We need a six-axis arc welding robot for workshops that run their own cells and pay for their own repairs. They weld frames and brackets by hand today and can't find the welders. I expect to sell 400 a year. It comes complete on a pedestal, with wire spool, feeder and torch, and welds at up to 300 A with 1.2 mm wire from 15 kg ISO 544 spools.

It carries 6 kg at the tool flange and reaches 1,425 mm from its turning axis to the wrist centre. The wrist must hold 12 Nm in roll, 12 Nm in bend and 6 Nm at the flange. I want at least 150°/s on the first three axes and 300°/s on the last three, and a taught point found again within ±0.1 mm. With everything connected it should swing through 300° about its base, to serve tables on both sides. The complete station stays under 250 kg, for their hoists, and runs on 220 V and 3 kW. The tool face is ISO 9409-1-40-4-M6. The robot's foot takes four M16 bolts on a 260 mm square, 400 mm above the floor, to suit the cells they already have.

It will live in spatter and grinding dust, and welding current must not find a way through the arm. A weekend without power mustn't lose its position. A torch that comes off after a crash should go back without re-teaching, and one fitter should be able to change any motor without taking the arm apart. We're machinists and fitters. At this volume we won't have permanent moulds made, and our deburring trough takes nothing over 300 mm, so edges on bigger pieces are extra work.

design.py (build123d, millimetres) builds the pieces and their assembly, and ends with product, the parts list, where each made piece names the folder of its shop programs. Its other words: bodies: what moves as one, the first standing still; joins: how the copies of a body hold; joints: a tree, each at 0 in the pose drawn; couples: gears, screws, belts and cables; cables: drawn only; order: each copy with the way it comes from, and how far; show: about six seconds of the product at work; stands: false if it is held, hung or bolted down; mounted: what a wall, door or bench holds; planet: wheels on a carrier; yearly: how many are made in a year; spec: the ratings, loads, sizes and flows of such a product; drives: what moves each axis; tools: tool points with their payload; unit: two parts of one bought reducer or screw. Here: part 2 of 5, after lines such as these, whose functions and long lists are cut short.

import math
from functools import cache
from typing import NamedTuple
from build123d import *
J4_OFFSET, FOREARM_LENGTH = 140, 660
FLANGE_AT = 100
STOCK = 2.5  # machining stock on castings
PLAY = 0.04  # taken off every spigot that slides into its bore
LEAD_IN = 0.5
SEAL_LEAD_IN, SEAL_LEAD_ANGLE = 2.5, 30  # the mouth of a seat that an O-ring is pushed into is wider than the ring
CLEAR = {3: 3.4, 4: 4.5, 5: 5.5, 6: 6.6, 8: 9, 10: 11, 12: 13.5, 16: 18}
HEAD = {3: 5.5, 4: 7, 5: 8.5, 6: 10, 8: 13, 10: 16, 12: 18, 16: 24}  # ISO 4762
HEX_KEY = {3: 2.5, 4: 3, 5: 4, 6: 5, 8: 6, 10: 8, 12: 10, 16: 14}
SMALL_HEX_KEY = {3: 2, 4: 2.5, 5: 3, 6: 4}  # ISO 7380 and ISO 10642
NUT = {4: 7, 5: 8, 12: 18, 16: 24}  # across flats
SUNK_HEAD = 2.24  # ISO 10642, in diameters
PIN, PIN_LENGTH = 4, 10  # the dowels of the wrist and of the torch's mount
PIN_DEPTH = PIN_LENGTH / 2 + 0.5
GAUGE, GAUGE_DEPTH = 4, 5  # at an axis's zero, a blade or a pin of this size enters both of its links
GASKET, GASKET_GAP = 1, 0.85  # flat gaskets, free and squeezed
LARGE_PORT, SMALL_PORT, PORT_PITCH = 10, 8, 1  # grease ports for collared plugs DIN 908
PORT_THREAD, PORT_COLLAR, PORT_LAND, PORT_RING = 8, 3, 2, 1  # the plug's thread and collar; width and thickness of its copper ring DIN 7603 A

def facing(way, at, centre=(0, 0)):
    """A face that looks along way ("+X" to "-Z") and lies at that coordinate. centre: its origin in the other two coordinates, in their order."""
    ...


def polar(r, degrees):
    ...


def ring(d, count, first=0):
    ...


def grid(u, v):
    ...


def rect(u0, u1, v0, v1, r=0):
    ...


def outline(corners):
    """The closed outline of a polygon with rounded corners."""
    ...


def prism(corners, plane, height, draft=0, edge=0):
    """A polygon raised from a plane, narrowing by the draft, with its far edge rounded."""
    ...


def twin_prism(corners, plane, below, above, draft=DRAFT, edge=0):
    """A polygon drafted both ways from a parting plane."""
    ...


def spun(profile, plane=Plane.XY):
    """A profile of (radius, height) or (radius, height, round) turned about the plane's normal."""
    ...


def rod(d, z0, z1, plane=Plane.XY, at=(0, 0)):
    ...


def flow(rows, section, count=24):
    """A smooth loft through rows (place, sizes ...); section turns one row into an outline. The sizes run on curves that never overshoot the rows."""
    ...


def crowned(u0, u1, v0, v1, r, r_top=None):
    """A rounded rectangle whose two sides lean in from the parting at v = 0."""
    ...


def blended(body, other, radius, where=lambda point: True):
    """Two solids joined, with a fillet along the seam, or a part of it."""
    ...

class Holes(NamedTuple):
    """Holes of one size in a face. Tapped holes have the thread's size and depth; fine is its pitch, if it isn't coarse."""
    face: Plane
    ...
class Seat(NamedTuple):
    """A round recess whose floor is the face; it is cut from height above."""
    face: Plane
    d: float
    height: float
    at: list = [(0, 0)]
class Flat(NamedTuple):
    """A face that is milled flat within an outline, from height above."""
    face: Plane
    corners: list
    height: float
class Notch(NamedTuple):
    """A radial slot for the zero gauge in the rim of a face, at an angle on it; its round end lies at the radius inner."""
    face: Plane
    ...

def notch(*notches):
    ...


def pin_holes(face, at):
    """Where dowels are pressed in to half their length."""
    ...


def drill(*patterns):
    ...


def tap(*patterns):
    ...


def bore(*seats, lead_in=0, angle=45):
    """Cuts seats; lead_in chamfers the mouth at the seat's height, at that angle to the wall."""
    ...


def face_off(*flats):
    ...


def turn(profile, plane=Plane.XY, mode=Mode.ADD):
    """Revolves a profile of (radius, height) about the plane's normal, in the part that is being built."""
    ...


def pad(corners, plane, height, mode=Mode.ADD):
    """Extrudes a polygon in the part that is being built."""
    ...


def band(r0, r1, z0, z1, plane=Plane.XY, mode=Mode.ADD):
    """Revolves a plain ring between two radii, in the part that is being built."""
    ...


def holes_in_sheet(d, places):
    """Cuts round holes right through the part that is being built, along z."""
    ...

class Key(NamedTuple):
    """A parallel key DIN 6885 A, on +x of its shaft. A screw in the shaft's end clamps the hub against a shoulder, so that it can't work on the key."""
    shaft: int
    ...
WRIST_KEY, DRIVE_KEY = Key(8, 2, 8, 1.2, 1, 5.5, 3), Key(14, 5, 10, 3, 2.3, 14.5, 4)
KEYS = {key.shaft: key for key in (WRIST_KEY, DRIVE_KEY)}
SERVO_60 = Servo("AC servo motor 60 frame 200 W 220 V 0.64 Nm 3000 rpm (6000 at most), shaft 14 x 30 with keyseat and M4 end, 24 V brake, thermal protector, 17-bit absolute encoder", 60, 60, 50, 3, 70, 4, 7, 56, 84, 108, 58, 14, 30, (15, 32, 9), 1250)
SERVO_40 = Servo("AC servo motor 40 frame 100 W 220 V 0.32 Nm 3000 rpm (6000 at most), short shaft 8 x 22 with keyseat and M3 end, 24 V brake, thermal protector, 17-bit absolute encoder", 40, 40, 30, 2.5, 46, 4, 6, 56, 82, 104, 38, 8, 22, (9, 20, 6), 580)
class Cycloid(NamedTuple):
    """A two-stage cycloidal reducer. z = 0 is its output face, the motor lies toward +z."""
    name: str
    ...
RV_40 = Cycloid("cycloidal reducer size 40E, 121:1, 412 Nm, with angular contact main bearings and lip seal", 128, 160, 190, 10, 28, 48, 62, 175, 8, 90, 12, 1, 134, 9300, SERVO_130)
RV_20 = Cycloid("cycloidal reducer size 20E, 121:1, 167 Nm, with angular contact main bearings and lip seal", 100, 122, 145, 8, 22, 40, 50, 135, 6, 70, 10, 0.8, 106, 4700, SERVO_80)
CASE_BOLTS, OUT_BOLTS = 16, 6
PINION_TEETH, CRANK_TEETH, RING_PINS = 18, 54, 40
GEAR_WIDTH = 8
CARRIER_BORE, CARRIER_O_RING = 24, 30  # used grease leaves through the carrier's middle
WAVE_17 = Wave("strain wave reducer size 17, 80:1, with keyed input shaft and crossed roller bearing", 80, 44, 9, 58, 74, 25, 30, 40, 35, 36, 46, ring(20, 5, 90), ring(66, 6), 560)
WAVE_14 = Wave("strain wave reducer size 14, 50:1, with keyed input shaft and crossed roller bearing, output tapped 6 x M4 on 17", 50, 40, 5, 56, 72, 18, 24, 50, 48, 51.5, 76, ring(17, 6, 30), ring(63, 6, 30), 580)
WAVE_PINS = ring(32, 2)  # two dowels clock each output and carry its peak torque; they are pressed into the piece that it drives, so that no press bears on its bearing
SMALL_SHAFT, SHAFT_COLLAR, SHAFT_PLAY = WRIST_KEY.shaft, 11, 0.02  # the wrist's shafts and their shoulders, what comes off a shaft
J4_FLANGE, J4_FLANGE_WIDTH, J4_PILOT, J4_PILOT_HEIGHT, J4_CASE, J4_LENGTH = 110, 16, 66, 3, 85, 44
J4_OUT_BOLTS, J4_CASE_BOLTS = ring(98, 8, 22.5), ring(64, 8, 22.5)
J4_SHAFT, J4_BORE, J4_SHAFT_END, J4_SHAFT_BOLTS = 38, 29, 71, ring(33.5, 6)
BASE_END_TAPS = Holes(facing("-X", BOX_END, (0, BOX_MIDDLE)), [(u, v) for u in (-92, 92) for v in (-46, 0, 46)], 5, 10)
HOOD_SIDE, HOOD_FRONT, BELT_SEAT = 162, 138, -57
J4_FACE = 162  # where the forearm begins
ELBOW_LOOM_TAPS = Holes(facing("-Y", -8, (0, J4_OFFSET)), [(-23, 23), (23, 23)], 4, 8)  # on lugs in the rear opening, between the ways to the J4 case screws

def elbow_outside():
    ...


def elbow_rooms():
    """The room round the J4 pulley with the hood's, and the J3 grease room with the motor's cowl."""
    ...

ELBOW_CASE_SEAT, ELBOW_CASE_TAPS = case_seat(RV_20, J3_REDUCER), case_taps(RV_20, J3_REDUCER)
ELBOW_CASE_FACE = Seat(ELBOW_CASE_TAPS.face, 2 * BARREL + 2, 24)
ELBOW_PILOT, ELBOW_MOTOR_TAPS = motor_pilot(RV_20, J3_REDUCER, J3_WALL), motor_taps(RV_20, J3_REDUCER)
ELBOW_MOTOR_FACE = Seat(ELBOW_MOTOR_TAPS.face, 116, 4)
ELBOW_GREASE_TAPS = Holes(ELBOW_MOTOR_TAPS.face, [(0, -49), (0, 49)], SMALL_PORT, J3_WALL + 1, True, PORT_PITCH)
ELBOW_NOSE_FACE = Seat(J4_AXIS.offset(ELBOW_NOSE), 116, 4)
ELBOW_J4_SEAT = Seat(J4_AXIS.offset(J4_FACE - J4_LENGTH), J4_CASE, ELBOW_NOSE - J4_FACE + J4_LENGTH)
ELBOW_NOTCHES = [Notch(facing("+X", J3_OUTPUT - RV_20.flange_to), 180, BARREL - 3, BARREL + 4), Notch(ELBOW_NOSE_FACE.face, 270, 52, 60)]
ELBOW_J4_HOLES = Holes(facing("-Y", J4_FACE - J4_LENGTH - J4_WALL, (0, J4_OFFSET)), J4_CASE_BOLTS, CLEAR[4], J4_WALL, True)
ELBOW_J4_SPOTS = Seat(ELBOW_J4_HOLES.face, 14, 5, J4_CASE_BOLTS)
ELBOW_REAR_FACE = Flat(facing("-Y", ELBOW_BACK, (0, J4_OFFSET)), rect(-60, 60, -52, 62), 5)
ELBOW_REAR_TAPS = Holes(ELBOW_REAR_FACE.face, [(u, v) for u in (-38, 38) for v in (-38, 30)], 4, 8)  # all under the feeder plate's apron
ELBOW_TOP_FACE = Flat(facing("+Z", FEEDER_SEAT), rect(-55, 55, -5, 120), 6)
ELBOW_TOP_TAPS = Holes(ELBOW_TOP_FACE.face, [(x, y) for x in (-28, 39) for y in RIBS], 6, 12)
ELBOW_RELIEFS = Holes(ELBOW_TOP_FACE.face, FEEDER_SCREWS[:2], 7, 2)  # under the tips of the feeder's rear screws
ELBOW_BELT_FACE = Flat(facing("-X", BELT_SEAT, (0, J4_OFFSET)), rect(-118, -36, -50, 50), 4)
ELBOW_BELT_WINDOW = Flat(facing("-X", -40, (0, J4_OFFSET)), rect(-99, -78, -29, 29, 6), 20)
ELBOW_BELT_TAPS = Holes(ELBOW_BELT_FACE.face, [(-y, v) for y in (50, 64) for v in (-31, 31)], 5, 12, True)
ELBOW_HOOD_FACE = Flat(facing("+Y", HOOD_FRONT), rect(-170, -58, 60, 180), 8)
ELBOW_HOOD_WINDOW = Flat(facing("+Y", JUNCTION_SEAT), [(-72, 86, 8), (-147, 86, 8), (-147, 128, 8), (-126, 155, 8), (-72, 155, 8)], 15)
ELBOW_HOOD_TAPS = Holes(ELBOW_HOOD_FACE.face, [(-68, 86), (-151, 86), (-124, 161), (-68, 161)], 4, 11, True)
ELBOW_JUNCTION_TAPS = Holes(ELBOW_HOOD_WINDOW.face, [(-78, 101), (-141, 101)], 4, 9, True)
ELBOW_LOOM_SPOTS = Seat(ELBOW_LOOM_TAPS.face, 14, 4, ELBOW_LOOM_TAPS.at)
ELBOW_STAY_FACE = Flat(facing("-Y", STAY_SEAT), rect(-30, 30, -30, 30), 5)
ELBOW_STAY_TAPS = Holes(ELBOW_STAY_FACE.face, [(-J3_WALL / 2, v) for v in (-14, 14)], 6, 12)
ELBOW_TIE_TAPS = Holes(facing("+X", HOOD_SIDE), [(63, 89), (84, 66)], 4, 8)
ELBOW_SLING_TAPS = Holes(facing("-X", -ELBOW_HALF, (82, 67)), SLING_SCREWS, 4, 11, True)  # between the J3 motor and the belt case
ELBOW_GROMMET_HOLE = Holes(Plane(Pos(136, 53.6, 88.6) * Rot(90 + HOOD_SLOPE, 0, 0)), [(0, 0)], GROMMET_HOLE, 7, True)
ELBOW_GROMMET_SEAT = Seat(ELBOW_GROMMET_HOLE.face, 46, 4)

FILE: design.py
def make_elbow():
    with BuildPart() as elbow:
        add(elbow_outside())
        add(list(elbow_rooms()), mode=Mode.SUBTRACT)
        face_off(ELBOW_REAR_FACE, ELBOW_TOP_FACE, ELBOW_BELT_FACE, ELBOW_BELT_WINDOW, ELBOW_HOOD_FACE, ELBOW_HOOD_WINDOW, ELBOW_STAY_FACE)
        bore(ELBOW_CASE_FACE, ELBOW_MOTOR_FACE, ELBOW_NOSE_FACE, ELBOW_J4_SPOTS, ELBOW_GROMMET_SEAT, ELBOW_LOOM_SPOTS)
        bore(ELBOW_CASE_SEAT, lead_in=SEAL_LEAD_IN, angle=SEAL_LEAD_ANGLE)
        bore(ELBOW_PILOT, ELBOW_J4_SEAT, lead_in=LEAD_IN)
        drill(ELBOW_J4_HOLES, ELBOW_RELIEFS, ELBOW_GROMMET_HOLE)
        notch(*ELBOW_NOTCHES)
        tap(ELBOW_CASE_TAPS, ELBOW_MOTOR_TAPS, ELBOW_GREASE_TAPS, ELBOW_REAR_TAPS, ELBOW_TOP_TAPS, ELBOW_BELT_TAPS, ELBOW_HOOD_TAPS, ELBOW_TIE_TAPS, ELBOW_JUNCTION_TAPS, ELBOW_LOOM_TAPS, ELBOW_STAY_TAPS, ELBOW_SLING_TAPS)
    return elbow.part


# ---------------------------------------------------------------- forearm, from the wrist centre
FOREARM_ROOT = J4_FACE - FOREARM_LENGTH
CHEEK_OUT, CHEEK_IN, FORK_ROOT, FOREARM_FLANGE = 53, 39, -108, 55
COVER_RADIUS, COVER_BACK, COVER_DEPTH, COVER_WALL = 50, -322, 31, 3.5
J5_MOTOR_AT, J6_MOTOR_AT = -165, -245  # for belts of 420 and 580
J5_OUTPUT = WAVE_17.flange_from - CHEEK_OUT
SUPPORT_BEARING = (45, 58, 7)  # 6809
# y, half width, top, bottom, round of the top corners, round of the bottom corners
FOREARM_ROWS = [(-484, 40, 42, -42, 24, 24), (-440, 41, 44, -44, 15, 15), (-380, 42, 45, -45, 15, 15), (-340, 45, 49, -47, 25, 15), (-300, 49, 56, -48, 38, 14), (-250, 51, 57, -48, 22, 10),
                (-200, 51, 57, -48, 6, 8), (-120, 51, 55, -48, 5, 7), (-40, 51, 47, -42, 5, 7)]
FOREARM_WINDOWS = [rect(rear, -130, -24, 24, 10) for rear in (-272, -306)]  # left and right; the right one also reaches the loom's clip
FOREARM_CLIP_TAP = Holes(facing("+X", -18, (-288, 6)), [(0, 0)], 5, 9)
FOREARM_CLIP_SPOT = Seat(FOREARM_CLIP_TAP.face, 22, 4)


def forearm_side(margin):
    return rect(COVER_BACK - margin, COVER_RADIUS + margin, -COVER_RADIUS - margin, COVER_RADIUS + margin, COVER_RADIUS + margin)


@cache
def forearm_outside():
    beam = flow(FOREARM_ROWS, lambda y, half, top, bottom, r_top, r: Plane.XZ.offset(-y) * outline(crowned(-half, half, bottom, top, r, r_top)), 28)
    sides = prism(forearm_side(1), Plane.YZ.offset(-CHEEK_OUT - STOCK), 2 * (CHEEK_OUT + STOCK))
    flange = spun([(0, FOREARM_ROOT - STOCK), (FOREARM_FLANGE, FOREARM_ROOT - STOCK, 2), (FOREARM_FLANGE, FOREARM_ROOT + 20, 4), (36, FOREARM_ROOT + 32), (0, FOREARM_ROOT + 32)], facing("+Y", 0))
    fork = twin_prism(rect(-CHEEK_IN, CHEEK_IN, FORK_ROOT, 80, 10), Plane.XY, 70, 70, -1.1)
    return blended(blended(beam, flange, 4), sides, 3).cut(fork)


@cache
def forearm_room():
    """The cable way through the neck and the bay of the wrist's motors, with their openings."""
    with BuildPart() as bay:
        pad(rect(-45, 45, -296, FORK_ROOT - 8), Plane.XY.offset(-41), 82)
        fillet(bay.edges(), 10)
    with BuildPart() as neck:
        pad(rect(-34, 34, -37, 37, 14), Plane.XZ.offset(280), -FOREARM_ROOT - 280 - 24)
        fillet(neck.edges().group_by(Axis.Y)[0], 8)
    windows = [prism(corners, Plane.YZ, way * (CHEEK_OUT + 6)) for corners, way in zip(FOREARM_WINDOWS, (-1, 1))]
    boss = spun([(0, -30), (10, -30), (8, STOCK, 2), (0, STOCK)], FOREARM_CLIP_TAP.face)
    return bay.part.solid().fuse(neck.part.solid(), *windows, rod(40, FOREARM_ROOT - 35, FOREARM_ROOT + 30, facing("+Y", 0))).cut(boss)


def forearm_eyes():
    """The cored holes in the cheeks."""
    return rod(WAVE_17.nose - 2 * STOCK, -CHEEK_OUT - 6, CHEEK_OUT + 6, Plane.YZ)


FOREARM_SIDES = [Flat(facing(way, x), rect(-340, 340, -60, 60), 4) for way, x in (("-X", -CHEEK_OUT), ("+X", CHEEK_OUT))]
CHEEK_BORES = (WAVE_17.nose, SUPPORT_BEARING[1] - 0.02)  # in one line: the left is H7, for the J5 reducer's nose to slide in; the right is N7, and grips the bearing
FOREARM_BORES = [Seat(side.face.offset(CHEEK_IN - 1 - CHEEK_OUT), d, CHEEK_OUT - CHEEK_IN + 1) for side, d in zip(FOREARM_SIDES, CHEEK_BORES)]
COVER_SCREWS = [(y, z) for y in (-231, -136, -44) for z in (-44, 44)]
PLATE_SCREWS = grid(14, 30)
FOREARM_COVER_TAPS = [Holes(side.face, [(y * way, z) for y, z in COVER_SCREWS], 4, 8) for side, way in zip(FOREARM_SIDES, (-1, 1))]
MOTOR_PLATES = [facing("-X", -CHEEK_OUT, (J5_MOTOR_AT, 0)), facing("+X", CHEEK_OUT, (J6_MOTOR_AT, 0))]
FOREARM_PLATE_TAPS = [Holes(face, PLATE_SCREWS, 4, 9, True) for face in MOTOR_PLATES]
FOREARM_CASE_TAPS = Holes(FOREARM_SIDES[0].face, WAVE_17.case_bolts, 3, 8)
FOREARM_END = Flat(facing("-Y", FOREARM_ROOT), rect(-60, 60, -60, 60), 4)
FOREARM_PILOT = Seat(FOREARM_END.face.offset(-J4_PILOT_HEIGHT - 2), J4_PILOT, J4_PILOT_HEIGHT + 2)
FOREARM_END_TAPS = Holes(FOREARM_END.face, J4_OUT_BOLTS, 4, 11)
FOREARM_NOTCH = Notch(FOREARM_END.face, 270, 52, 60)
J5_ZERO_AT = [(0, 38)]  # a pin through the right cheek, under its cover
FOREARM_ZERO_HOLE = Holes(FOREARM_SIDES[1].face, J5_ZERO_AT, GAUGE, CHEEK_OUT - CHEEK_IN + 1, True)


def make_forearm():
    with BuildPart() as forearm:
        add(forearm_outside())
        add([forearm_room(), forearm_eyes()], mode=Mode.SUBTRACT)
        face_off(*FOREARM_SIDES, FOREARM_END)
        bore(*FOREARM_BORES, FOREARM_PILOT, lead_in=LEAD_IN)
        bore(FOREARM_CLIP_SPOT)
        drill(FOREARM_ZERO_HOLE)
        notch(FOREARM_NOTCH)
        tap(*FOREARM_COVER_TAPS, *FOREARM_PLATE_TAPS, FOREARM_CASE_TAPS, FOREARM_END_TAPS, FOREARM_CLIP_TAP)
    return forearm.part


# The cover lies on z = 0, x along the forearm; both sides take the same one.
COVER_SEAT = 6  # under the screws' heads
COVER_FACE = Flat(facing("-Z", 0), rect(-340, 70, -60, 60), 4)
COVER_HOLES = Holes(facing("+Z", COVER_SEAT), COVER_SCREWS, CLEAR[4], COVER_SEAT, True)
COVER_NOTCH = 8


@cache
def cover_outside():
    return prism(forearm_side(0), Plane.XY.offset(-STOCK), COVER_DEPTH + STOCK, 2, 13)


@cache
def cover_room():
    room = prism(forearm_side(-COVER_WALL), Plane.XY.offset(-STOCK), COVER_DEPTH - COVER_WALL + STOCK, 2, 13 - COVER_WALL)
    return room.cut(*[prism(rect(y - 8, y + 8, *sorted((math.copysign(36.5, z), math.copysign(60, z))), 7.5), Plane.XY.offset(-5), 40) for y, z in COVER_SCREWS])


def make_forearm_cover():
    with BuildPart() as cover:
        add(cover_outside())
        add(cover_room(), mode=Mode.SUBTRACT)
        face_off(COVER_FACE)
        with BuildSketch(COVER_HOLES.face):
            with Locations(*[(y, z + math.copysign(6, z)) for y, z in COVER_SCREWS]):
                SlotCenterToCenter(12, COVER_NOTCH, rotation=90)
        extrude(amount=COVER_DEPTH, mode=Mode.SUBTRACT)
        drill(COVER_HOLES)
    return cover.part


# ---------------------------------------------------------------- wrist body
WRIST_HALF, WRIST_RADIUS, NOSE_RADIUS = 36, 46, 37
J6_OUTPUT = 86
NOSE_END = J6_OUTPUT - WAVE_14.flange_to
TRUNNION_PILOT, J5_WALL = 28, 7
TRUNNION_BOLTS = ring(36, 4, 45)


@cache
def wrist_outside():
    end = WRIST_HALF + STOCK
    barrel = spun([(0, -end), (WRIST_RADIUS, -end, 4), (WRIST_RADIUS, end, 4), (0, end)], facing("+X", 0).rotated((180, 0, 0)))
    nose = spun([(0, 0), (30, 0), (30, 50, 2), (NOSE_RADIUS, 51.5, 2), (NOSE_RADIUS, NOSE_END + STOCK), (0, NOSE_END + STOCK)], facing("+Y", 0))
    return blended(barrel, nose, 2)


@cache
def wrist_room():
    """For the mitre gears and the J6 reducer, with the core's prints."""
    left, right = J5_OUTPUT + J5_WALL + STOCK, TRUNNION_PILOT / 2 - STOCK
    middle = spun([(0, left), (36, left, 6), (36, 23, 6), (right, 23, 2), (right, WRIST_HALF + 25), (0, WRIST_HALF + 25)], facing("+X", 0))
    return middle.fuse(spun([(0, 15), (17, 15), (17, 36, 3), (WAVE_14.tail / 2 - STOCK, 41, 3), (WAVE_14.tail / 2 - STOCK, NOSE_END + 25), (0, NOSE_END + 25)], facing("+Y", 0)))


WRIST_ENDS = [Flat(facing(way, x), rect(-47, 47, -47, 47), 6) for way, x in (("-X", -WRIST_HALF), ("+X", WRIST_HALF))]
WRIST_J5_SEAT = Seat(facing("-X", J5_OUTPUT), WAVE_17.disc, J5_OUTPUT + WRIST_HALF)
WRIST_TRUNNION_SEAT = Seat(facing("+X", J5_OUTPUT + J5_WALL), TRUNNION_PILOT, WRIST_HALF - J5_OUTPUT - J5_WALL)
WRIST_J5_HOLES = Holes(WRIST_TRUNNION_SEAT.face, WAVE_17.out_bolts, CLEAR[4], J5_WALL, True)
WRIST_PIN_HOLES = pin_holes(WRIST_J5_SEAT.face, WAVE_PINS)
WRIST_DATUM = Holes(WRIST_J5_SEAT.face, [(0, 0)], 8, J5_WALL + STOCK, True)  # reamed with the J5 seat, it centres the trunnion's seat
WRIST_ZERO_HOLE = Holes(WRIST_ENDS[1].face, J5_ZERO_AT, GAUGE, GAUGE_DEPTH)
WRIST_GREASE_TAP = Holes(facing("-Z", 1 - WRIST_RADIUS), [(0, 0)], SMALL_PORT, 10, True, PORT_PITCH)  # to the mitre gears
WRIST_GREASE_SPOT = Seat(WRIST_GREASE_TAP.face, 14, 2)
WRIST_TRUNNION_TAPS = Holes(WRIST_ENDS[1].face, TRUNNION_BOLTS, 3, 7)
WRIST_NOSE_FACE = Flat(facing("+Y", NOSE_END), rect(-42, 42, -42, 42), 4)
WRIST_J6_SEAT = Seat(facing("+Y", J6_OUTPUT - WAVE_14.length - 1), WAVE_14.tail, WAVE_14.length - WAVE_14.flange_to + 1)
WRIST_J6_TAPS = Holes(WRIST_NOSE_FACE.face, WAVE_14.case_bolts, 3, 7)
WRIST_NOTCH = Notch(WRIST_NOSE_FACE.face, 0, NOSE_RADIUS - 2, NOSE_RADIUS + 4)


def make_wrist_body():
    with BuildPart() as wrist:
        add(wrist_outside())
        add(wrist_room(), mode=Mode.SUBTRACT)
        face_off(*WRIST_ENDS, WRIST_NOSE_FACE)
        bore(WRIST_J5_SEAT, WRIST_TRUNNION_SEAT, WRIST_J6_SEAT, lead_in=LEAD_IN)
        bore(WRIST_GREASE_SPOT)
        drill(WRIST_J5_HOLES, WRIST_PIN_HOLES, WRIST_DATUM, WRIST_ZERO_HOLE)
        notch(WRIST_NOTCH)
        tap(WRIST_TRUNNION_TAPS, WRIST_J6_TAPS, WRIST_GREASE_TAP)
    return wrist.part


# ---------------------------------------------------------------- standard parts
@cache
def cap_screw(d, length):
    """ISO 4762"""
    with BuildPart() as screw:
        turn([(0, -length), (d / 2 - 0.4, -length), (d / 2, 0.4 - length), (d / 2, 0), (HEAD[d] / 2, 0), (HEAD[d] / 2, 0.9 * d), (HEAD[d] / 2 - 0.09 * d, d), (0, d)])
        pad(ring(HEX_KEY[d] / math.cos(math.pi / 6), 6), facing("-Z", d), 0.55 * d, Mode.SUBTRACT)
    return screw.part


@cache
def button_screw(d, length):
    """ISO 7380"""
    with BuildPart() as screw:
        turn([(0, -length), (d / 2 - 0.4, -length), (d / 2, 0.4 - length), (d / 2, 0), (0.95 * d, 0), (0.95 * d, 0.08 * d), (0.84 * d, 0.3 * d, 0.3 * d), (0.4 * d, 0.55 * d), (0, 0.55 * d)])
        pad(ring(SMALL_HEX_KEY[d] / math.cos(math.pi / 6), 6), facing("-Z", 0.55 * d), 0.33 * d, Mode.SUBTRACT)
    return screw.part


@cache
def sunk_screw(d, length):
    """ISO 10642"""
    head = SUNK_HEAD * d / 2
    with BuildPart() as screw:
        turn([(0, -length), (d / 2 - 0.4, -length), (d / 2, 0.4 - length), (d / 2, d / 2 - head), (head, 0), (0, 0)])
        pad(ring(SMALL_HEX_KEY[d] / math.cos(math.pi / 6), 6), facing("-Z", 0), 0.4 * d, Mode.SUBTRACT)
    return screw.part


@cache
def screw_plug(d):
    """DIN 908"""
    r = d / 2
    with BuildPart() as plug:
        turn([(0, -PORT_THREAD), (r - 0.5, -PORT_THREAD), (r, 0.5 - PORT_THREAD), (r, 0), (r + PORT_LAND, 0), (r + PORT_LAND, PORT_COLLAR, 0.5), (0, PORT_COLLAR)])
        pad(ring(r / math.cos(math.pi / 6), 6), facing("-Z", PORT_COLLAR), r, Mode.SUBTRACT)
    return plug.part


def plug_ring(d):
    return sleeve(d + 0.2, d + 2 * PORT_LAND, PORT_RING)


@cache
def nut(d, height):
    """ISO 4032 and ISO 4035"""
    across = NUT[d]
    with BuildPart() as blank:
        pad(ring(across / math.cos(math.pi / 6), 6), Plane.XY, height)
        turn([(d / 2, 0), (across / 2, 0), (across / 2 + 2, 1.5), (across / 2 + 2, height - 1.5), (across / 2, height), (d / 2, height)], mode=Mode.INTERSECT)
    return blank.part


def lock_nut():
    """ISO 7040 M16"""
    with BuildPart() as blank:
        add(nut(16, 14.8))
        turn([(8, 14.8), (11.3, 14.8), (11.3, 17.9), (9.6, 19.6), (8, 19.6)])
    return blank.part


@cache
def sleeve(bore_d, outside, height):
    """A washer, a standoff, a seal or a ring of a bearing."""
    with BuildPart() as part:
        band(bore_d / 2, outside / 2, 0, height)
    return part.part


def bearing_rings(bore_d, outside, width):
    split_at = bore_d + 0.32 * (outside - bore_d)
    return sleeve(bore_d, split_at, width), sleeve(split_at + 0.1, outside, width)


@cache
def o_ring(bore_d):
    with BuildPart() as seal:
        Torus(bore_d / 2 + CORD / 2, CORD / 2)
    return seal.part


@cache
def dowel(d, length):
    """ISO 2338"""
    with BuildPart() as pin:
        turn([(0, 0), (0.4 * d, 0), (d / 2, 0.1 * d), (d / 2, length - 0.1 * d), (0.4 * d, length), (0, length)])
    return pin.part


@cache
def parallel_key(key):
    with BuildPart() as bar:
        pad(key.corners, Plane.XY, key.width)
    return bar.part


@cache
def shaft_seal(shaft, seat, width):
    """Its lip and its rubber jacket are drawn unpressed."""
    r = shaft / 2
    with BuildPart() as seal:
        turn([(r + 1, 0), (seat / 2, 0), (seat / 2 + 0.15, 1), (seat / 2 + 0.15, width), (r + 0.5, width), (r - 0.3, 2)])
    return seal.part


CORD, GROOVE_DEPTH, GROOVE_WIDTH = 2, 1.5, 2.8  # O-rings


# ---------------------------------------------------------------- servo motors
class Plug(NamedTuple):
    """An angled, keyed round plug with a coupling nut. z = 0 is the mouth of its socket, the lead leaves along +x."""
    thread: int
    grip: int
    stand: int
    nut: int
    body: int
    height: int
    outlet: int


M23_PLUG = Plug(23, 9, 18, 34, 31, 38, 88)
M12_PLUG = Plug(12, 6, 7, 15, 12, 10, 15)
LEADS = {1: (11.5, 7), 2: (11.5, 7), 3: (8, 5), 4: (6, 5), 5: (6, 5), 6: (6, 5)}  # each axis's screened power lead and encoder lead
OIL_SEALS = {25: (25, 40, 7), 20: (20, 32, 7)}  # by the journal
KEY_WIDTH = {22: 6, 16: 5}  # DIN 6885, by the shaft


def plug_of(m):
    return M23_PLUG if m.frame > 80 else M12_PLUG


def sockets(m):
    """The power socket and the encoder socket, as threads."""
    plug = plug_of(m)
    return Holes(facing("+X", m.body / 2 + plug.stand), [(0, -(m.stator_end + m.brake_end) / 2), (0, -(m.brake_end + m.length) / 2)], plug.thread, plug.grip)


def flange_holes(m):
    return Holes(facing("-Z", -m.flange), ring(m.bolt_circle, 4, 45), CLEAR[m.bolt], m.flange, True)


def nose(m):
    """How far the front bearing lies behind the mounting face; an oil seal sits before it."""
    return 9 if m.in_grease else 2


def oil_seal(m):
    return shaft_seal(*OIL_SEALS[m.bearing[0]])


def shaft_tap(m):
    return Holes(facing("+Z", m.shaft_length), [(0, 0)], KEY_WIDTH[m.shaft], 15) if m.in_grease else KEYS[m.shaft].end_tap(m.shaft_length)


def stator_radius(m):
    return m.body / 2 - (5 if m.frame >= 80 else 3)


@cache
def motor_housing(m):
    half, inside, (_, seat, width) = m.body / 2, stator_radius(m), m.bearing
    with BuildPart() as housing:
        with BuildSketch(Plane.XY.offset(-m.flange)):
            Rectangle(m.frame, m.frame)
            Circle(m.bolt_circle / 2 + 1.25 * m.bolt, mode=Mode.INTERSECT)
        extrude(amount=m.flange)
        band(0, (m.pilot - PLAY) / 2, 0, m.pilot_height)
        with BuildSketch(Plane.XY.offset(-m.brake_end)):
            Rectangle(m.body, m.body)
            Circle(m.bolt_circle / 2, mode=Mode.INTERSECT)
            with Locations(*ring(m.bolt_circle, 4, 45)):
                Circle(HEAD[m.bolt] / 2 + m.frame / 40, mode=Mode.SUBTRACT)
        extrude(amount=m.brake_end - m.flange)
        if m.frame >= 80:
            with BuildSketch(Plane.XY.offset(2 - m.stator_end)):  # cooling flutes
                with PolarLocations(half, 4):
                    with Locations((0, -0.4 * half), (0, 0.4 * half)):
                        Rectangle(4, 0.2 * half)
            extrude(amount=m.stator_end - m.flange - 6, mode=Mode.SUBTRACT)
            band(m.pilot / 2 + 1, m.pilot / 2 + 1 + GROOVE_WIDTH, -GROOVE_DEPTH, 0, mode=Mode.SUBTRACT)
        with BuildSketch(Plane.XY.offset(-m.stator_end - 1)):  # the seam to the brake's shield
            Rectangle(m.frame + 2, m.frame + 2)
            Rectangle(m.body - 2, m.body - 2, mode=Mode.SUBTRACT)
        extrude(amount=1, mode=Mode.SUBTRACT)
        if m.frame > 80:
            add(prism(ring(m.cap / math.cos(math.pi / 8), 8, 22.5), Plane.XY.offset(-m.brake_end), m.brake_end - m.length, 0, 2))
        else:
            turn([(0, -m.length), (m.cap / 2, -m.length, m.cap / 16), (m.cap / 2, -m.brake_end), (0, -m.brake_end)])
        for place in sockets(m).places():
            band(0, plug_of(m).thread / 2, m.cap / 2 - half - plug_of(m).stand - 3, 0, Plane(place))
        hole, end, front = m.bearing[0] / 2 + 1.5, m.cap / 2 - 3, -nose(m)
        if m.in_grease:
            band(0, OIL_SEALS[m.bearing[0]][1] / 2, front, -1, mode=Mode.SUBTRACT)
        turn([(0, 9), (hole, 9), (hole, front), (seat / 2, front), (seat / 2, front - width), (inside, front - width), (inside, width + 2 - m.stator_end), (seat / 2, width + 2 - m.stator_end),
              (seat / 2, 2 - m.stator_end), (hole, 2 - m.stator_end), (hole, -m.stator_end), (inside, -m.stator_end), (inside, 2 - m.brake_end), (hole, 2 - m.brake_end),
              (hole, -m.brake_end), (end, -m.brake_end), (end, 3 - m.length), (0, 3 - m.length)], mode=Mode.SUBTRACT)
        drill(flange_holes(m))
    return housing.part


def air_gap(m):
    return round(0.27 * m.body)


@cache
def motor_winding(m):
    outside, front, back = stator_radius(m), -nose(m) - m.bearing[2] - 2, m.bearing[2] + 4 - m.stator_end
    with BuildPart() as winding:
        band(air_gap(m) - 1, outside, back + 5, front - 5)
        turn(rect(air_gap(m) - 0.5, outside - 0.5, back, front, 0.8))
    return winding.part


def brake_disc(m):
    """Its radius and the height of its middle."""
    return stator_radius(m) - 3, -m.stator_end - 6


@cache
def motor_rotor(m):
    journal, width, (disc, at) = (m.bearing[0] - SHAFT_PLAY) / 2, m.bearing[2], brake_disc(m)
    with BuildPart() as rotor:
        band(0, (m.shaft - SHAFT_PLAY) / 2, 0, m.shaft_length)
        band(0, journal, -m.brake_end + 3, 0)
        band(0, journal + 1.5, width + 2.05 - m.stator_end, -0.05 - nose(m) - width)
        band(0, air_gap(m) - 1.5, width + 9 - m.stator_end, -7 - nose(m) - width)
        band(0, disc, at - 1, at + 1)
        band(0, 3, 7 - m.length, -m.brake_end + 3)
        if m.in_grease:
            key = KEY_WIDTH[m.shaft]
            pad(rect(m.shaft / 2 - 2, m.shaft / 2 + 0.4 * key, (PLAY - key) / 2, (key - PLAY) / 2), Plane.XY.offset(m.shaft_length - 18), 17)
        else:
            face_off(KEYS[m.shaft].seat(m.shaft_length))
        tap(shaft_tap(m))
    return rotor.part


@cache
def motor_brake(m):
    """Coil body, armature and counter plate round the friction disc."""
    disc, at = brake_disc(m)
    with BuildPart() as brake:
        band(m.bearing[0] / 2 + 1, stator_radius(m), 2 - m.brake_end, -m.stator_end - 2)
        band(0, disc + 1, at - 1.2, at + 1.2, mode=Mode.SUBTRACT)
    return brake.part


@cache
def motor_encoder(m):
    with BuildPart() as encoder:
        band(3.05, m.cap / 2 - 6, 9 - m.length, -m.brake_end)
        band(3.05, m.cap / 2 - 4, 7.4 - m.length, 9 - m.length)
    return encoder.part


def motor_bearings(m):
    return [Pos(0, 0, z) for z in (-nose(m) - m.bearing[2], 2 - m.stator_end)]


@cache
def motor_plug(p):
    r = p.body / 2
    with BuildPart() as plug:
        turn([(p.thread / 2, -p.grip), (p.nut / 2, -p.grip, 0.5), (p.nut / 2, 0.3 * p.height, 1), (r, 0.3 * p.height), (r, p.height), (0, p.height), (0, 0), (p.thread / 2, 0)])
        with Locations((0, 0, p.height)):
            Sphere(r + 0.5)
        turn([(0, 0), (r - 0.2, 0), (r - 0.2, 0.35 * p.outlet), (r + 0.8, 0.38 * p.outlet), (r + 0.8, 0.6 * p.outlet), (0.8 * r, 0.65 * p.outlet), (0.7 * r, p.outlet), (0, p.outlet)], facing("+X", 0, (0, p.height)))
        if p == M23_PLUG:  # ribs on the coupling nut and the shell
            for z in (-7, -1, 5):
                band(p.nut / 2 - 0.8, p.nut, z, z + 2, mode=Mode.SUBTRACT)
            for x in (37, 43, 49):
                band(r, p.nut, x, x + 2, facing("+X", 0, (0, p.height)), Mode.SUBTRACT)
    return plug.part


# ---------------------------------------------------------------- spur gears
PRESSURE_ANGLE, BACKLASH = 20, 0.06


def tooth_angle(module, teeth, r, backlash=BACKLASH):
    """Half of the angle that an involute tooth takes at a radius, in degrees."""
    pressure = math.radians(PRESSURE_ANGLE)
    here = math.acos(min(1, module * teeth / 2 * math.cos(pressure) / r))
    return math.degrees((math.pi * module / 2 - backlash) / (module * teeth) + math.tan(pressure) - pressure - math.tan(here) + here)


def gear_face(module, teeth):
    """A tooth lies on +x."""
    pitch = module * teeth / 2
    root, tip = pitch - 1.25 * module, pitch + module
    start = max(root + 0.3 * module, pitch * math.cos(math.radians(PRESSURE_ANGLE)))
    flank = [(r, tooth_angle(module, teeth, r)) for r in (start, pitch, tip)]
    foot = flank[0][1] + math.degrees(0.2 * module / root)
    edges = []
    for k in range(teeth):
        at = lambda r, a: polar(r, k * 360 / teeth + a)
        up, down = [at(r, -a) for r, a in flank], [at(r, a) for r, a in flank[::-1]]
        edges += [Edge.make_line(at(root, -foot), up[0]), Edge.make_three_point_arc(*up), Edge.make_three_point_arc(up[2], at(tip, 0), down[0]),
                  Edge.make_three_point_arc(*down), Edge.make_line(down[2], at(root, foot)), Edge.make_line(at(root, foot), at(root, 360 / teeth - foot))]
    return Face(Wire(edges))


class Pinion(NamedTuple):
    """z = 0 is the end of the motor's shaft, the teeth lie toward +z."""
    reducer: Cycloid
    hub: int
    depth: int
    shoulder: int
    neck: int
    teeth_from: int
    teeth_to: int


LARGE_PINION, SMALL_PINION = Pinion(RV_40, 36, 24, 8, 15, 26, 38), Pinion(RV_20, 27, 19, 5, 12, 19, 31)
KEYWAY_RELIEF = 3  # the groove at the bottom of the bore
KEYWAY_PLAY = 0.06  # D10 by DIN 6885: the hardened pinion slides over the motor's key, and its end screw clamps it


def keyway_width(p):
    return KEY_WIDTH[p.reducer.motor.shaft] + KEYWAY_PLAY


def keyway_top(p):
    shaft = p.reducer.motor.shaft
    return shaft / 2 + 0.46 * KEY_WIDTH[shaft]

def pinion_blank(p):
    """The turned outline, as (radius, height)."""
    shaft, tip, hole = p.reducer.motor.shaft / 2, p.reducer.module * (PINION_TEETH / 2 + 1), CLEAR[KEY_WIDTH[p.reducer.motor.shaft]] / 2
    relief = keyway_top(p) + 0.3
    return [(hole, 0), (relief, 0), (relief, -KEYWAY_RELIEF), (shaft, -KEYWAY_RELIEF), (shaft, LEAD_IN - p.depth), (shaft + LEAD_IN, -p.depth), (p.hub / 2, -p.depth), (p.hub / 2, p.shoulder - 2), (p.hub / 2 - 2, p.shoulder),
            (p.neck / 2, p.shoulder, 1), (p.neck / 2, p.teeth_from), (tip, p.teeth_from), (tip, p.teeth_to - LEAD_IN), (tip - LEAD_IN, p.teeth_to), (hole, p.teeth_to)]


def pinion(p):
    half = keyway_width(p) / 2
    with BuildPart() as gear:
        turn(pinion_blank(p))
        with BuildSketch(Plane.XY.offset(p.teeth_from)):
            Circle(p.hub / 2)
            add(gear_face(p.reducer.module, PINION_TEETH), mode=Mode.SUBTRACT)
        extrude(amount=p.teeth_to - p.teeth_from, mode=Mode.SUBTRACT)
        pad(rect(0, keyway_top(p), -half, half), Plane.XY.offset(-p.depth), p.depth - KEYWAY_RELIEF, Mode.SUBTRACT)
    return gear.part


def make_large_pinion():
    return pinion(LARGE_PINION)


def make_small_pinion():
    return pinion(SMALL_PINION)


# ---------------------------------------------------------------- cycloidal reducers
def crank_places(rv):
    """Each crank turns a tooth toward the pinion."""
    return [Rot(0, 0, a) * Pos(-rv.module * (PINION_TEETH + CRANK_TEETH) / 2, 0, rv.rear + 1) for a in (90, 270)]


def main_bearing(rv):
    """Bore, outside and width; then where the two lie."""
    return (rv.carrier - 8, rv.body - 12, 10), [Pos(0, 0, z) for z in (rv.front + 8, rv.rear - 12)]


def case_holes(rv):
    return Holes(facing("-Z", rv.flange_from), ring(rv.bolt_circle, CASE_BOLTS, 180 / CASE_BOLTS), CLEAR[rv.bolt], rv.flange_to - rv.flange_from, True)


def carrier_taps(rv):
    return Holes(facing("-Z", 0), ring(rv.out_circle, OUT_BOLTS), rv.out_bolt, 2 * rv.out_bolt)


@cache
def reducer_case(rv):
    body, seat = (rv.body - PLAY) / 2, main_bearing(rv)[0][1] / 2
    with BuildPart() as case:
        turn([(seat, rv.front), (body, rv.front), (body, rv.flange_from), (rv.flange / 2, rv.flange_from), (rv.flange / 2, rv.flange_to), (body, rv.flange_to),
              (body, rv.rear - 1), (body - 1, rv.rear), (rv.carrier / 2 + 0.5, rv.rear), (rv.carrier / 2 + 0.5, rv.rear - 2), (seat, rv.rear - 2), (seat, rv.rear - 12), (seat - 4, rv.rear - 12), (seat - 4, rv.front + 18), (seat, rv.front + 18)])
        band(rv.body / 2 - GROOVE_DEPTH, rv.body, rv.flange_to + 4, rv.flange_to + 4 + GROOVE_WIDTH, mode=Mode.SUBTRACT)
        drill(case_holes(rv))
    return case.part


@cache
def reducer_carrier(rv):
    r, waist = (rv.carrier - PLAY) / 2, main_bearing(rv)[0][0] / 2 - 0.03
    with BuildPart() as carrier:
        turn([(CARRIER_BORE / 2, 0), (r - LEAD_IN, 0), (r, LEAD_IN), (r, rv.front + 7.97), (waist, rv.front + 7.97), (waist, rv.rear - 1.97), (r, rv.rear - 1.97), (r, rv.rear), (CARRIER_BORE / 2, rv.rear)])
        band(CARRIER_O_RING / 2 - 0.5, CARRIER_O_RING / 2 - 0.5 + GROOVE_WIDTH, 0, GROOVE_DEPTH, mode=Mode.SUBTRACT)
        for place in crank_places(rv):
            band(0, 8 * rv.module, 30 - rv.rear, 0, Plane(place), Mode.SUBTRACT)
        tap(carrier_taps(rv))
    return carrier.part


@cache
def reducer_crank(rv):
    with BuildPart() as crank:
        extrude(gear_face(rv.module, CRANK_TEETH), GEAR_WIDTH, (0, 0, 1))
        band(0, 8 * rv.module - 0.02, 30.05 - rv.rear, 0)
    return crank.part


def reducer_seal(rv):
    return sleeve(rv.carrier - PLAY, main_bearing(rv)[0][1], 7)


# ---------------------------------------------------------------- strain wave reducers
def wave_out_taps(w):
    return Holes(facing("-Z", 0), w.out_bolts, 4, 8.5)


WAVE_PIN_HOLES = Holes(facing("-Z", 0), WAVE_PINS, PIN, PIN_DEPTH)


def wave_case_holes(w):
    """J5 is screwed from its input side, J6 from its output side."""
    return Holes(facing("+Z", w.flange_to) if w is WAVE_17 else facing("-Z", w.flange_from), w.case_bolts, CLEAR[3], w.flange_to - w.flange_from, True)


def wave_bearing(w):
    """Bore, outside and width."""
    return w.disc - 6, w.nose - 6, 6


def wave_cup_end(w):
    return w.flange_from - 0.5 if w is WAVE_17 else w.length - 14


def wave_case(w):
    cup, seat = wave_bearing(w)[0] / 2 + 0.3, wave_bearing(w)[1] / 2
    with BuildPart() as case:
        band(0, (w.nose - PLAY) / 2, w.front, w.flange_from)
        band(0, w.flange / 2, w.flange_from, w.flange_to)
        band(0, (w.tail - PLAY) / 2, w.flange_to, w.length)
        turn([(0, 0), (seat, 0), (seat, 16), (cup, 16), (cup, wave_cup_end(w) + 0.5), (SHAFT_COLLAR / 2 + 0.03, wave_cup_end(w) + 0.5), (SHAFT_COLLAR / 2 + 0.03, w.length), (0, w.length)], mode=Mode.SUBTRACT)
        drill(wave_case_holes(w))
    return case.part


def wave_output(w):
    """The output flange with the flexible cup."""
    r, cup = (w.disc - PLAY) / 2, wave_bearing(w)[0] / 2 - 0.02
    with BuildPart() as output:
        turn([(0, 0), (r - LEAD_IN, 0), (r, LEAD_IN), (r, 9.97), (cup, 9.97), (cup, wave_cup_end(w)), (cup - 0.8, wave_cup_end(w)), (cup - 0.8, 13), (0, 13)])
        tap(wave_out_taps(w))
        drill(WAVE_PIN_HOLES)
    return output.part


def wave_input(w):
    """The wave generator on its shouldered shaft."""
    with BuildPart() as generator:
        band(0, wave_bearing(w)[0] / 2 - 0.9, wave_cup_end(w) - 7, wave_cup_end(w) + 0.4)
        band(0, SHAFT_COLLAR / 2, 13.1, w.shoulder)
        band(0, (SMALL_SHAFT - SHAFT_PLAY) / 2, w.shoulder, w.shaft_end)
        face_off(WRIST_KEY.seat(w.shaft_end))
        tap(WRIST_KEY.end_tap(w.shaft_end))
    return generator.part


J4_BEARING, J4_CUP, TUBE_SEAT = (76, 88, 10), 27, 28  # the radius of the room for the cup; the output's bore
J4_OUT_SINKS = Seat(facing("+Z", J4_FLANGE_WIDTH - 5), 8, 5, J4_OUT_BOLTS)
J4_OUT_HOLES = Holes(J4_OUT_SINKS.face, J4_OUT_BOLTS, CLEAR[4], J4_FLANGE_WIDTH - J4_OUT_SINKS.height, True)
J4_CASE_TAPS = Holes(facing("+Z", J4_LENGTH), J4_CASE_BOLTS, 4, 10)
J4_SHAFT_TAPS = Holes(facing("+Z", J4_SHAFT_END), J4_SHAFT_BOLTS, 3, 8)


def j4_case():
    r, journal = (J4_CASE - PLAY) / 2, J4_BEARING[0] / 2 - 0.02
    with BuildPart() as case:
        turn([(J4_CUP, 5), (journal, 5), (journal, J4_FLANGE_WIDTH + 0.05), (r, J4_FLANGE_WIDTH + 0.05), (r, J4_LENGTH - LEAD_IN), (r - LEAD_IN, J4_LENGTH),
              (J4_SHAFT / 2 + 0.02, J4_LENGTH), (J4_SHAFT / 2 + 0.02, 36), (J4_CUP, 36)])
        tap(J4_CASE_TAPS)
    return case.part


def j4_output():
    pilot = (J4_PILOT - PLAY) / 2
    with BuildPart() as output:
        turn([(TUBE_SEAT / 2, -J4_PILOT_HEIGHT), (pilot, -J4_PILOT_HEIGHT), (pilot, 0), (J4_FLANGE / 2, 0), (J4_FLANGE / 2, J4_FLANGE_WIDTH), (J4_BEARING[1] / 2, J4_FLANGE_WIDTH),
              (J4_BEARING[1] / 2, 4), (J4_CUP - 0.2, 4), (J4_CUP - 0.2, 35), (J4_CUP - 1, 35), (J4_CUP - 1, 4), (TUBE_SEAT / 2, 4)])
        bore(J4_OUT_SINKS)
        drill(J4_OUT_HOLES)
    return output.part


def j4_input():
    with BuildPart() as generator:
        band(J4_BORE / 2, (J4_SHAFT - SHAFT_PLAY) / 2, 4.1, J4_SHAFT_END)
        band(J4_BORE / 2, J4_CUP - 1.1, 24, 35.9)
        tap(J4_SHAFT_TAPS)
    return generator.part


# The guide tube keeps the wrist's leads off the fast hollow shaft. It is pressed into the output, and the forearm shuts its flange in; in the J4 reducer's frame
TUBE_GRIP, TUBE_STEM, TUBE_BORE, TUBE_FLANGE, TUBE_FROM, TUBE_TO = TUBE_SEAT + 0.05, 26, 22, 48, -J4_PILOT_HEIGHT - 1.8, 87
GUIDE_TUBE = [(TUBE_BORE / 2 + 1.5, TUBE_FROM), (TUBE_FLANGE / 2, TUBE_FROM), (TUBE_FLANGE / 2, -J4_PILOT_HEIGHT), (TUBE_GRIP / 2, -J4_PILOT_HEIGHT), (TUBE_GRIP / 2, 4), (TUBE_STEM / 2, 5), (TUBE_STEM / 2, TUBE_TO),
              (TUBE_BORE / 2 + 1, TUBE_TO), (TUBE_BORE / 2, TUBE_TO - 1), (TUBE_BORE / 2, TUBE_FROM + 1.5)]


def make_guide_tube():
    with BuildPart() as tube:
        turn(GUIDE_TUBE)
    return tube.part


# ---------------------------------------------------------------- belt drives, HTD 5M
BELT_PITCH, BELT_WIDTH, BELT_BACK, PITCH_LINE = 5, 9, 1.7, 0.57
PULLEY_WIDTH, PULLEY_RIM, PULLEY_FLANGE, PULLEY_FLOOR = 10, 1, 2.2, 2
TOOTH_GAP, TOOTH_DEPTH = 3.1, 2.2


class Pulley(NamedTuple):
    """z = 0 is the inside of its one flange. Without a key, it has a recess for the end of a hollow shaft."""
    teeth: int
    bore: int
    key: Key = None

    @property
    def r(self):
        return round(self.teeth * BELT_PITCH / math.pi / 2 - PITCH_LINE, 2)

    @property
    def blank(self):
        b, rim = self.bore / 2, self.r + PULLEY_FLANGE
        seat = b if self.key else J4_SHAFT / 2
        floor = [] if self.key else [(b, PULLEY_FLOOR), (seat, PULLEY_FLOOR)]
        return [(seat, LEAD_IN - PULLEY_RIM), (seat + LEAD_IN, -PULLEY_RIM), (rim, -PULLEY_RIM), (rim, 0), (self.r, 0), (self.r, PULLEY_WIDTH), (b + LEAD_IN, PULLEY_WIDTH), (b, PULLEY_WIDTH - LEAD_IN), *floor]


WRIST_PULLEY, DRIVE_PULLEY, HOLLOW_PULLEY = Pulley(18, SMALL_SHAFT, WRIST_KEY), Pulley(20, SERVO_60.shaft, DRIVE_KEY), Pulley(30, J4_BORE - 1)
PULLEY_HOLES = Holes(facing("+Z", PULLEY_WIDTH), J4_SHAFT_BOLTS, 3.2, PULLEY_WIDTH - PULLEY_FLOOR, True)
J4_CENTRES = 107.2  # for a belt of 340


def pulley(p):
    with BuildPart() as wheel:
        turn(p.blank)
        with BuildSketch():
            with PolarLocations(p.r - TOOTH_DEPTH + 4, p.teeth):
                SlotOverall(8, TOOTH_GAP)
        extrude(amount=PULLEY_WIDTH, mode=Mode.SUBTRACT)
        if p.key:
            pad(p.key.keyway, Plane.XY.offset(-PULLEY_RIM), PULLEY_RIM + PULLEY_WIDTH, Mode.SUBTRACT)
        else:
            drill(PULLEY_HOLES)
    return wheel.part


def make_wrist_pulley():
    return pulley(WRIST_PULLEY)


def make_drive_pulley():
    return pulley(DRIVE_PULLEY)


def make_hollow_pulley():
    return pulley(HOLLOW_PULLEY)


# Bore, outside and length. Each keyed pulley and mitre gear is clamped on a shoulder, or on one of these against it; those under the gears set the mesh.
SHAFT_SPACER, GEAR_SPACER, DRIVE_SPACER = (SMALL_SHAFT + 0.2, SHAFT_COLLAR, 12), (SMALL_SHAFT + 0.2, SHAFT_COLLAR, 2.5), (SERVO_60.shaft + 0.25, 17, 10)
END_WASHER, DRIVE_WASHER = (WRIST_KEY.screw, SHAFT_COLLAR, 2.5), (DRIVE_KEY.screw, DRIVE_SPACER[1], 3.5)  # screw, outside and thickness; the shaft ends short of them


def make_shaft_spacer():
    return sleeve(*SHAFT_SPACER)


def make_gear_spacer():
    return sleeve(*GEAR_SPACER)


def make_drive_spacer():
    return sleeve(*DRIVE_SPACER)


def end_washer(screw, outside, thickness):
    with BuildPart() as washer:
        band(0, outside / 2, 0, thickness)
        with Locations((0, 0, thickness)):
            CounterSinkHole(CLEAR[screw] / 2, SUNK_HEAD * screw / 2, thickness, 90)
    return washer.part


def make_end_washer():
    return end_washer(*END_WASHER)


def make_drive_washer():
    return end_washer(*DRIVE_WASHER)


def belt(first, second, centres):
    """Round a pulley at the origin and one on +x."""
    lean = math.degrees(math.acos((first.r - second.r) / centres))

    def loop(extra):
        a = [Vector(*polar(first.r + extra, angle)) for angle in (lean, 180, -lean)]
        b = [Vector(centres, 0) + Vector(*polar(second.r + extra, angle)) for angle in (-lean, 0, lean)]
        return Wire([Edge.make_three_point_arc(*a), Edge.make_line(a[2], b[0]), Edge.make_three_point_arc(*b), Edge.make_line(b[2], a[0])])

    with BuildPart() as band_:
        extrude(Plane.XY.offset((PULLEY_WIDTH - BELT_WIDTH) / 2) * Face(loop(BELT_BACK), [loop(0)]), BELT_WIDTH, (0, 0, 1))
    return band_.part


# The belt case, in the elbow's frame with z = 0 on the J4 axis.
CASE_END, CASE_FOOT, CASE_BACK, CASE_FLOOR, CASE_FRONT, CASE_HALF = -150, 44, 72, 78, 108, 42
CASE_FOOT_TOP, TENSION = BELT_SEAT - 6, 2
CASE_FACE = facing("+Y", CASE_FRONT)
CASE_SIDE = [(-BELT_SEAT, -CASE_HALF), (-CASE_END, -CASE_HALF, 8), (-CASE_END, CASE_HALF, 8), (-BELT_SEAT, CASE_HALF)]
CASE_POCKET = Flat(facing("+Y", CASE_FLOOR), rect(-BELT_SEAT - 12, -CASE_END - 8, -33, 33, 6), CASE_FRONT - CASE_FLOOR)
CASE_PILOT = Flat(facing("+Y", CASE_BACK), rect(J4_CENTRES - SERVO_60.pilot / 2 - TENSION, J4_CENTRES + SERVO_60.pilot / 2 + TENSION, -SERVO_60.pilot / 2, SERVO_60.pilot / 2, SERVO_60.pilot / 2), CASE_FLOOR - CASE_BACK)
CASE_MOTOR_SCREWS = Holes(CASE_POCKET.face, [(J4_CENTRES + u, v) for u, v in ring(SERVO_60.bolt_circle, 4, 45)], 5, CASE_FLOOR - CASE_BACK, True)
CASE_LID_TAPS = Holes(CASE_FACE, [(u, v) for u in (66, 138) for v in (-37.5, 37.5)], 4, 8)
CASE_FOOT_HOLES = Holes(facing("-X", CASE_FOOT_TOP), ELBOW_BELT_TAPS.at, CLEAR[5], BELT_SEAT - CASE_FOOT_TOP, True)


def make_belt_case():
    with BuildPart() as case:
        pad(CASE_SIDE, facing("+Y", CASE_BACK), CASE_FRONT - CASE_BACK)
        pad(rect(-BELT_SEAT, -CASE_FOOT_TOP, -CASE_HALF, CASE_HALF), facing("+Y", CASE_FOOT), CASE_BACK - CASE_FOOT)
        face_off(CASE_POCKET, CASE_PILOT)
        with BuildSketch(CASE_MOTOR_SCREWS.face):  # slots, to tension the belt
            with Locations(*CASE_MOTOR_SCREWS.at):
                SlotCenterToCenter(2 * TENSION, CASE_MOTOR_SCREWS.d)
        extrude(amount=-CASE_MOTOR_SCREWS.depth, mode=Mode.SUBTRACT)
        drill(CASE_FOOT_HOLES)
        tap(CASE_LID_TAPS)
    return case.part


COVER_SHEET, SHEET_BEND, MOTOR_PLATE = 2, 2, 4
MOTOR_PLATE_TAPS = Holes(facing("+Z", MOTOR_PLATE), flange_holes(SERVO_40).at, SERVO_40.bolt, MOTOR_PLATE, True)


def make_belt_lid():
    with BuildPart() as lid:
        pad([(u + 0.5 * (u == -BELT_SEAT), v, *r) for u, v, *r in CASE_SIDE], Plane.XY, COVER_SHEET)
        holes_in_sheet(CLEAR[4], CASE_LID_TAPS.at)
    return lid.part


def make_motor_plate():
    with BuildPart() as plate:
        pad(rect(-24, 24, -35, 35, 4), Plane.XY, MOTOR_PLATE)
        holes_in_sheet(SERVO_40.pilot + 0.2, [(0, 0)])
        tap(MOTOR_PLATE_TAPS)
        with BuildSketch():  # slots, to tension the belt
            with Locations(*PLATE_SCREWS):
                SlotCenterToCenter(2 * TENSION, CLEAR[4])
        extrude(amount=MOTOR_PLATE, mode=Mode.SUBTRACT)
    return plate.part


# ---------------------------------------------------------------- the J6 drive through the wrist, along z from the wrist centre
SHAFT_BEARING = (SMALL_SHAFT, 19, 6)  # 698-2RS; they keep the mitre gears' grease in the wrist
TRUNNION_START, TRUNNION_END, TRUNNION_CAP, BEARING_LIP = 23.5, 52, 3, 16
SHAFT_BEARINGS_AT = (25, TRUNNION_END - SHAFT_BEARING[2])
END_FLOAT = 0.2  # the lip stands clear, so that the cap never clamps the bearings; the gears' thrust keeps the shaft against the cap
LIP_AT = SHAFT_BEARINGS_AT[0] - END_FLOAT
SUPPORT_AT, SUPPORT_SHOULDER = TRUNNION_END - SUPPORT_BEARING[2], 48
PULLEYS_AT, CROSS_SHAFT_FROM, CROSS_SHAFT_TO = 65, 10, 74
TRUNNION_HOLES = Holes(facing("+Z", TRUNNION_END), TRUNNION_BOLTS, CLEAR[3], TRUNNION_END - WRIST_HALF, True)
TRUNNION = [(BEARING_LIP / 2, TRUNNION_START), ((TRUNNION_PILOT - PLAY) / 2 - LEAD_IN, TRUNNION_START), ((TRUNNION_PILOT - PLAY) / 2, TRUNNION_START + LEAD_IN), ((TRUNNION_PILOT - PLAY) / 2, WRIST_HALF),
            (SUPPORT_SHOULDER / 2, WRIST_HALF), (SUPPORT_SHOULDER / 2, SUPPORT_AT), (SUPPORT_BEARING[0] / 2, SUPPORT_AT), (SUPPORT_BEARING[0] / 2, TRUNNION_END - LEAD_IN), (SUPPORT_BEARING[0] / 2 - LEAD_IN, TRUNNION_END),
            (SHAFT_BEARING[1] / 2 + LEAD_IN, TRUNNION_END), (SHAFT_BEARING[1] / 2, TRUNNION_END - LEAD_IN), (SHAFT_BEARING[1] / 2, LIP_AT), (BEARING_LIP / 2, LIP_AT)]
SHAFT_END, JOURNAL, COLLAR = (SMALL_SHAFT - SHAFT_PLAY) / 2, (SMALL_SHAFT + 0.006) / 2, SHAFT_COLLAR / 2  # radii: under the gear and the pulley, in the bearings (k5), between them
CROSS_SHAFT = [(0, CROSS_SHAFT_FROM), (SHAFT_END - LEAD_IN, CROSS_SHAFT_FROM), (SHAFT_END, CROSS_SHAFT_FROM + LEAD_IN), (SHAFT_END, SHAFT_BEARINGS_AT[0] - 1), (JOURNAL, SHAFT_BEARINGS_AT[0]),
               (JOURNAL, SHAFT_BEARINGS_AT[0] + SHAFT_BEARING[2]), (COLLAR, SHAFT_BEARINGS_AT[0] + SHAFT_BEARING[2]), (COLLAR, SHAFT_BEARINGS_AT[1]), (JOURNAL, SHAFT_BEARINGS_AT[1]),
               (JOURNAL, TRUNNION_END), (SHAFT_END, TRUNNION_END + 1), (SHAFT_END, CROSS_SHAFT_TO - LEAD_IN), (SHAFT_END - LEAD_IN, CROSS_SHAFT_TO), (0, CROSS_SHAFT_TO)]
CROSS_SHAFT_ENDS = [(CROSS_SHAFT_FROM, -1), (CROSS_SHAFT_TO, 1)]
CROSS_SHAFT_SEATS, CROSS_SHAFT_TAPS = [WRIST_KEY.seat(*end) for end in CROSS_SHAFT_ENDS], [WRIST_KEY.end_tap(*end) for end in CROSS_SHAFT_ENDS]
MITRE_MODULE, MITRE_TEETH, MITRE_FACE, MITRE_HUB, MITRE_TOE, MITRE_END = 1.25, 20, 6, 20, 9.2, 22.5


def make_trunnion():
    with BuildPart() as trunnion:
        turn(TRUNNION)
        drill(TRUNNION_HOLES)
    return trunnion.part


def make_trunnion_cap():
    with BuildPart() as cap:
        band(BEARING_LIP / 2, SUPPORT_SHOULDER / 2, 0, TRUNNION_CAP)
        holes_in_sheet(CLEAR[3], TRUNNION_BOLTS)
    return cap.part


def make_cross_shaft():
    with BuildPart() as shaft:
        turn(CROSS_SHAFT)
        face_off(*CROSS_SHAFT_SEATS)
        tap(*CROSS_SHAFT_TAPS)
    return shaft.part


@cache
def mitre_gear():
    """Its apex is the origin, a gap lies on +x."""
    pitch, lean = MITRE_MODULE * MITRE_TEETH / 2, math.sqrt(0.5)
    cone, tip, root = pitch / lean, MITRE_MODULE, -1.25 * MITRE_MODULE
    back = lambda h, share=1: (share * (pitch + h * lean), share * (pitch - h * lean))
    toe = 1 - MITRE_FACE / cone

    def gap(share):
        side = []
        for h in (root, 0, tip + 0.3):
            half = math.radians(180 * lean / MITRE_TEETH - tooth_angle(MITRE_MODULE, MITRE_TEETH / lean, cone + h, 0.12))
            side.append((back((cone + h) * math.cos(half) - cone, share), share * (cone + h) * math.sin(half)))
        left, right = [(r, w, z) for (r, z), w in side], [(r, -w, z) for (r, z), w in side[::-1]]
        return Wire([Edge.make_three_point_arc(*left), Edge.make_line(left[2], right[0]), Edge.make_three_point_arc(*right), Edge.make_line(right[2], left[0])])

    with BuildPart() as gear:
        turn([(SMALL_SHAFT / 2, MITRE_TOE), (2 * toe * pitch - MITRE_TOE, MITRE_TOE), back(tip, toe), back(tip), back((MITRE_HUB / 2 - pitch) / lean), (MITRE_HUB / 2, MITRE_END), (SMALL_SHAFT / 2, MITRE_END)])
        cut = Solid.make_loft([gap(toe - 0.08), gap(1.08)], ruled=True)
        add([Rot(0, 0, k * 360 / MITRE_TEETH) * cut for k in range(MITRE_TEETH)], mode=Mode.SUBTRACT)
        pad(WRIST_KEY.keyway, Plane.XY, MITRE_END, Mode.SUBTRACT)
    return gear.part


# ---------------------------------------------------------------- tool flange, ISO 9409-1-40-4-M6, along z from the wrist centre
# The reducer's screws stand on the floor of the 25 H7 recess, and leave it whole and free to 6.5 deep, for the standard's spigot of 6.
FLANGE_RIM, FLANGE_BACK, FLANGE_RECESS, FLANGE_FLOOR, DOWEL = 50, J6_OUTPUT - 3, 25, FLANGE_AT - 10.5, 6
FLANGE_TAPS = Holes(facing("+Z", FLANGE_AT), ring(40, 4, 45), 6, 9)
FLANGE_DOWEL = Holes(FLANGE_TAPS.face, [(0, 20)], DOWEL, 6)
FLANGE_HOLES = Holes(facing("+Z", FLANGE_FLOOR), WAVE_14.out_bolts, CLEAR[4], FLANGE_FLOOR - J6_OUTPUT, True)
FLANGE_PIN_HOLES = Holes(FLANGE_TAPS.face, WAVE_PINS, PIN, FLANGE_AT - J6_OUTPUT, True)
FLANGE_NOTCH = Notch(FLANGE_TAPS.face, WRIST_NOTCH.angle, FLANGE_RIM / 2 - 2, FLANGE_RIM / 2 + 4)
FLANGE = [(0, J6_OUTPUT), (WAVE_14.disc / 2, J6_OUTPUT), (WAVE_14.disc / 2, FLANGE_BACK + LEAD_IN), (WAVE_14.disc / 2 + LEAD_IN, FLANGE_BACK), (FLANGE_RIM / 2, FLANGE_BACK), (FLANGE_RIM / 2, FLANGE_AT - LEAD_IN),
          (FLANGE_RIM / 2 - LEAD_IN, FLANGE_AT), (FLANGE_RECESS / 2 + LEAD_IN, FLANGE_AT), (FLANGE_RECESS / 2, FLANGE_AT - LEAD_IN), (FLANGE_RECESS / 2, FLANGE_FLOOR), (0, FLANGE_FLOOR)]


def make_tool_flange():
    with BuildPart() as flange:
        turn(FLANGE)
        drill(FLANGE_HOLES, FLANGE_DOWEL, FLANGE_PIN_HOLES)
        notch(FLANGE_NOTCH)
        tap(FLANGE_TAPS)
    return flange.part


# ---------------------------------------------------------------- covers, connectors and what holds the harness
CONNECTOR_PLATE, CONNECTORS_AT, INSERT_DEPTH = 5, (-48, 48), 12
# Heavy-duty connectors of size 16 B: cut-out 86 by 35, screws 103 by 32.
SOCKET_CUTOUT, SOCKET_SCREWS, SOCKET_FLANGE, SOCKET_HEIGHT, HOOD_HEIGHT, GLAND_END = rect(-17.5, 17.5, -43, 43, 3), grid(16, 51.5), 5.5, 29, 106, 150
CONNECTOR_FACE = BASE_END_TAPS.face.offset(GASKET_GAP + CONNECTOR_PLATE)
CONNECTOR_TAPS = Holes(facing("+Z", CONNECTOR_PLATE), [(at + u, v) for at in CONNECTORS_AT for u, v in SOCKET_SCREWS], 4, CONNECTOR_PLATE, True)
CONNECTOR_OUTLINE, LID_OUTLINE = rect(-101, 101, -62, 62, 6), rect(-29, 29, -69, 69, 7)
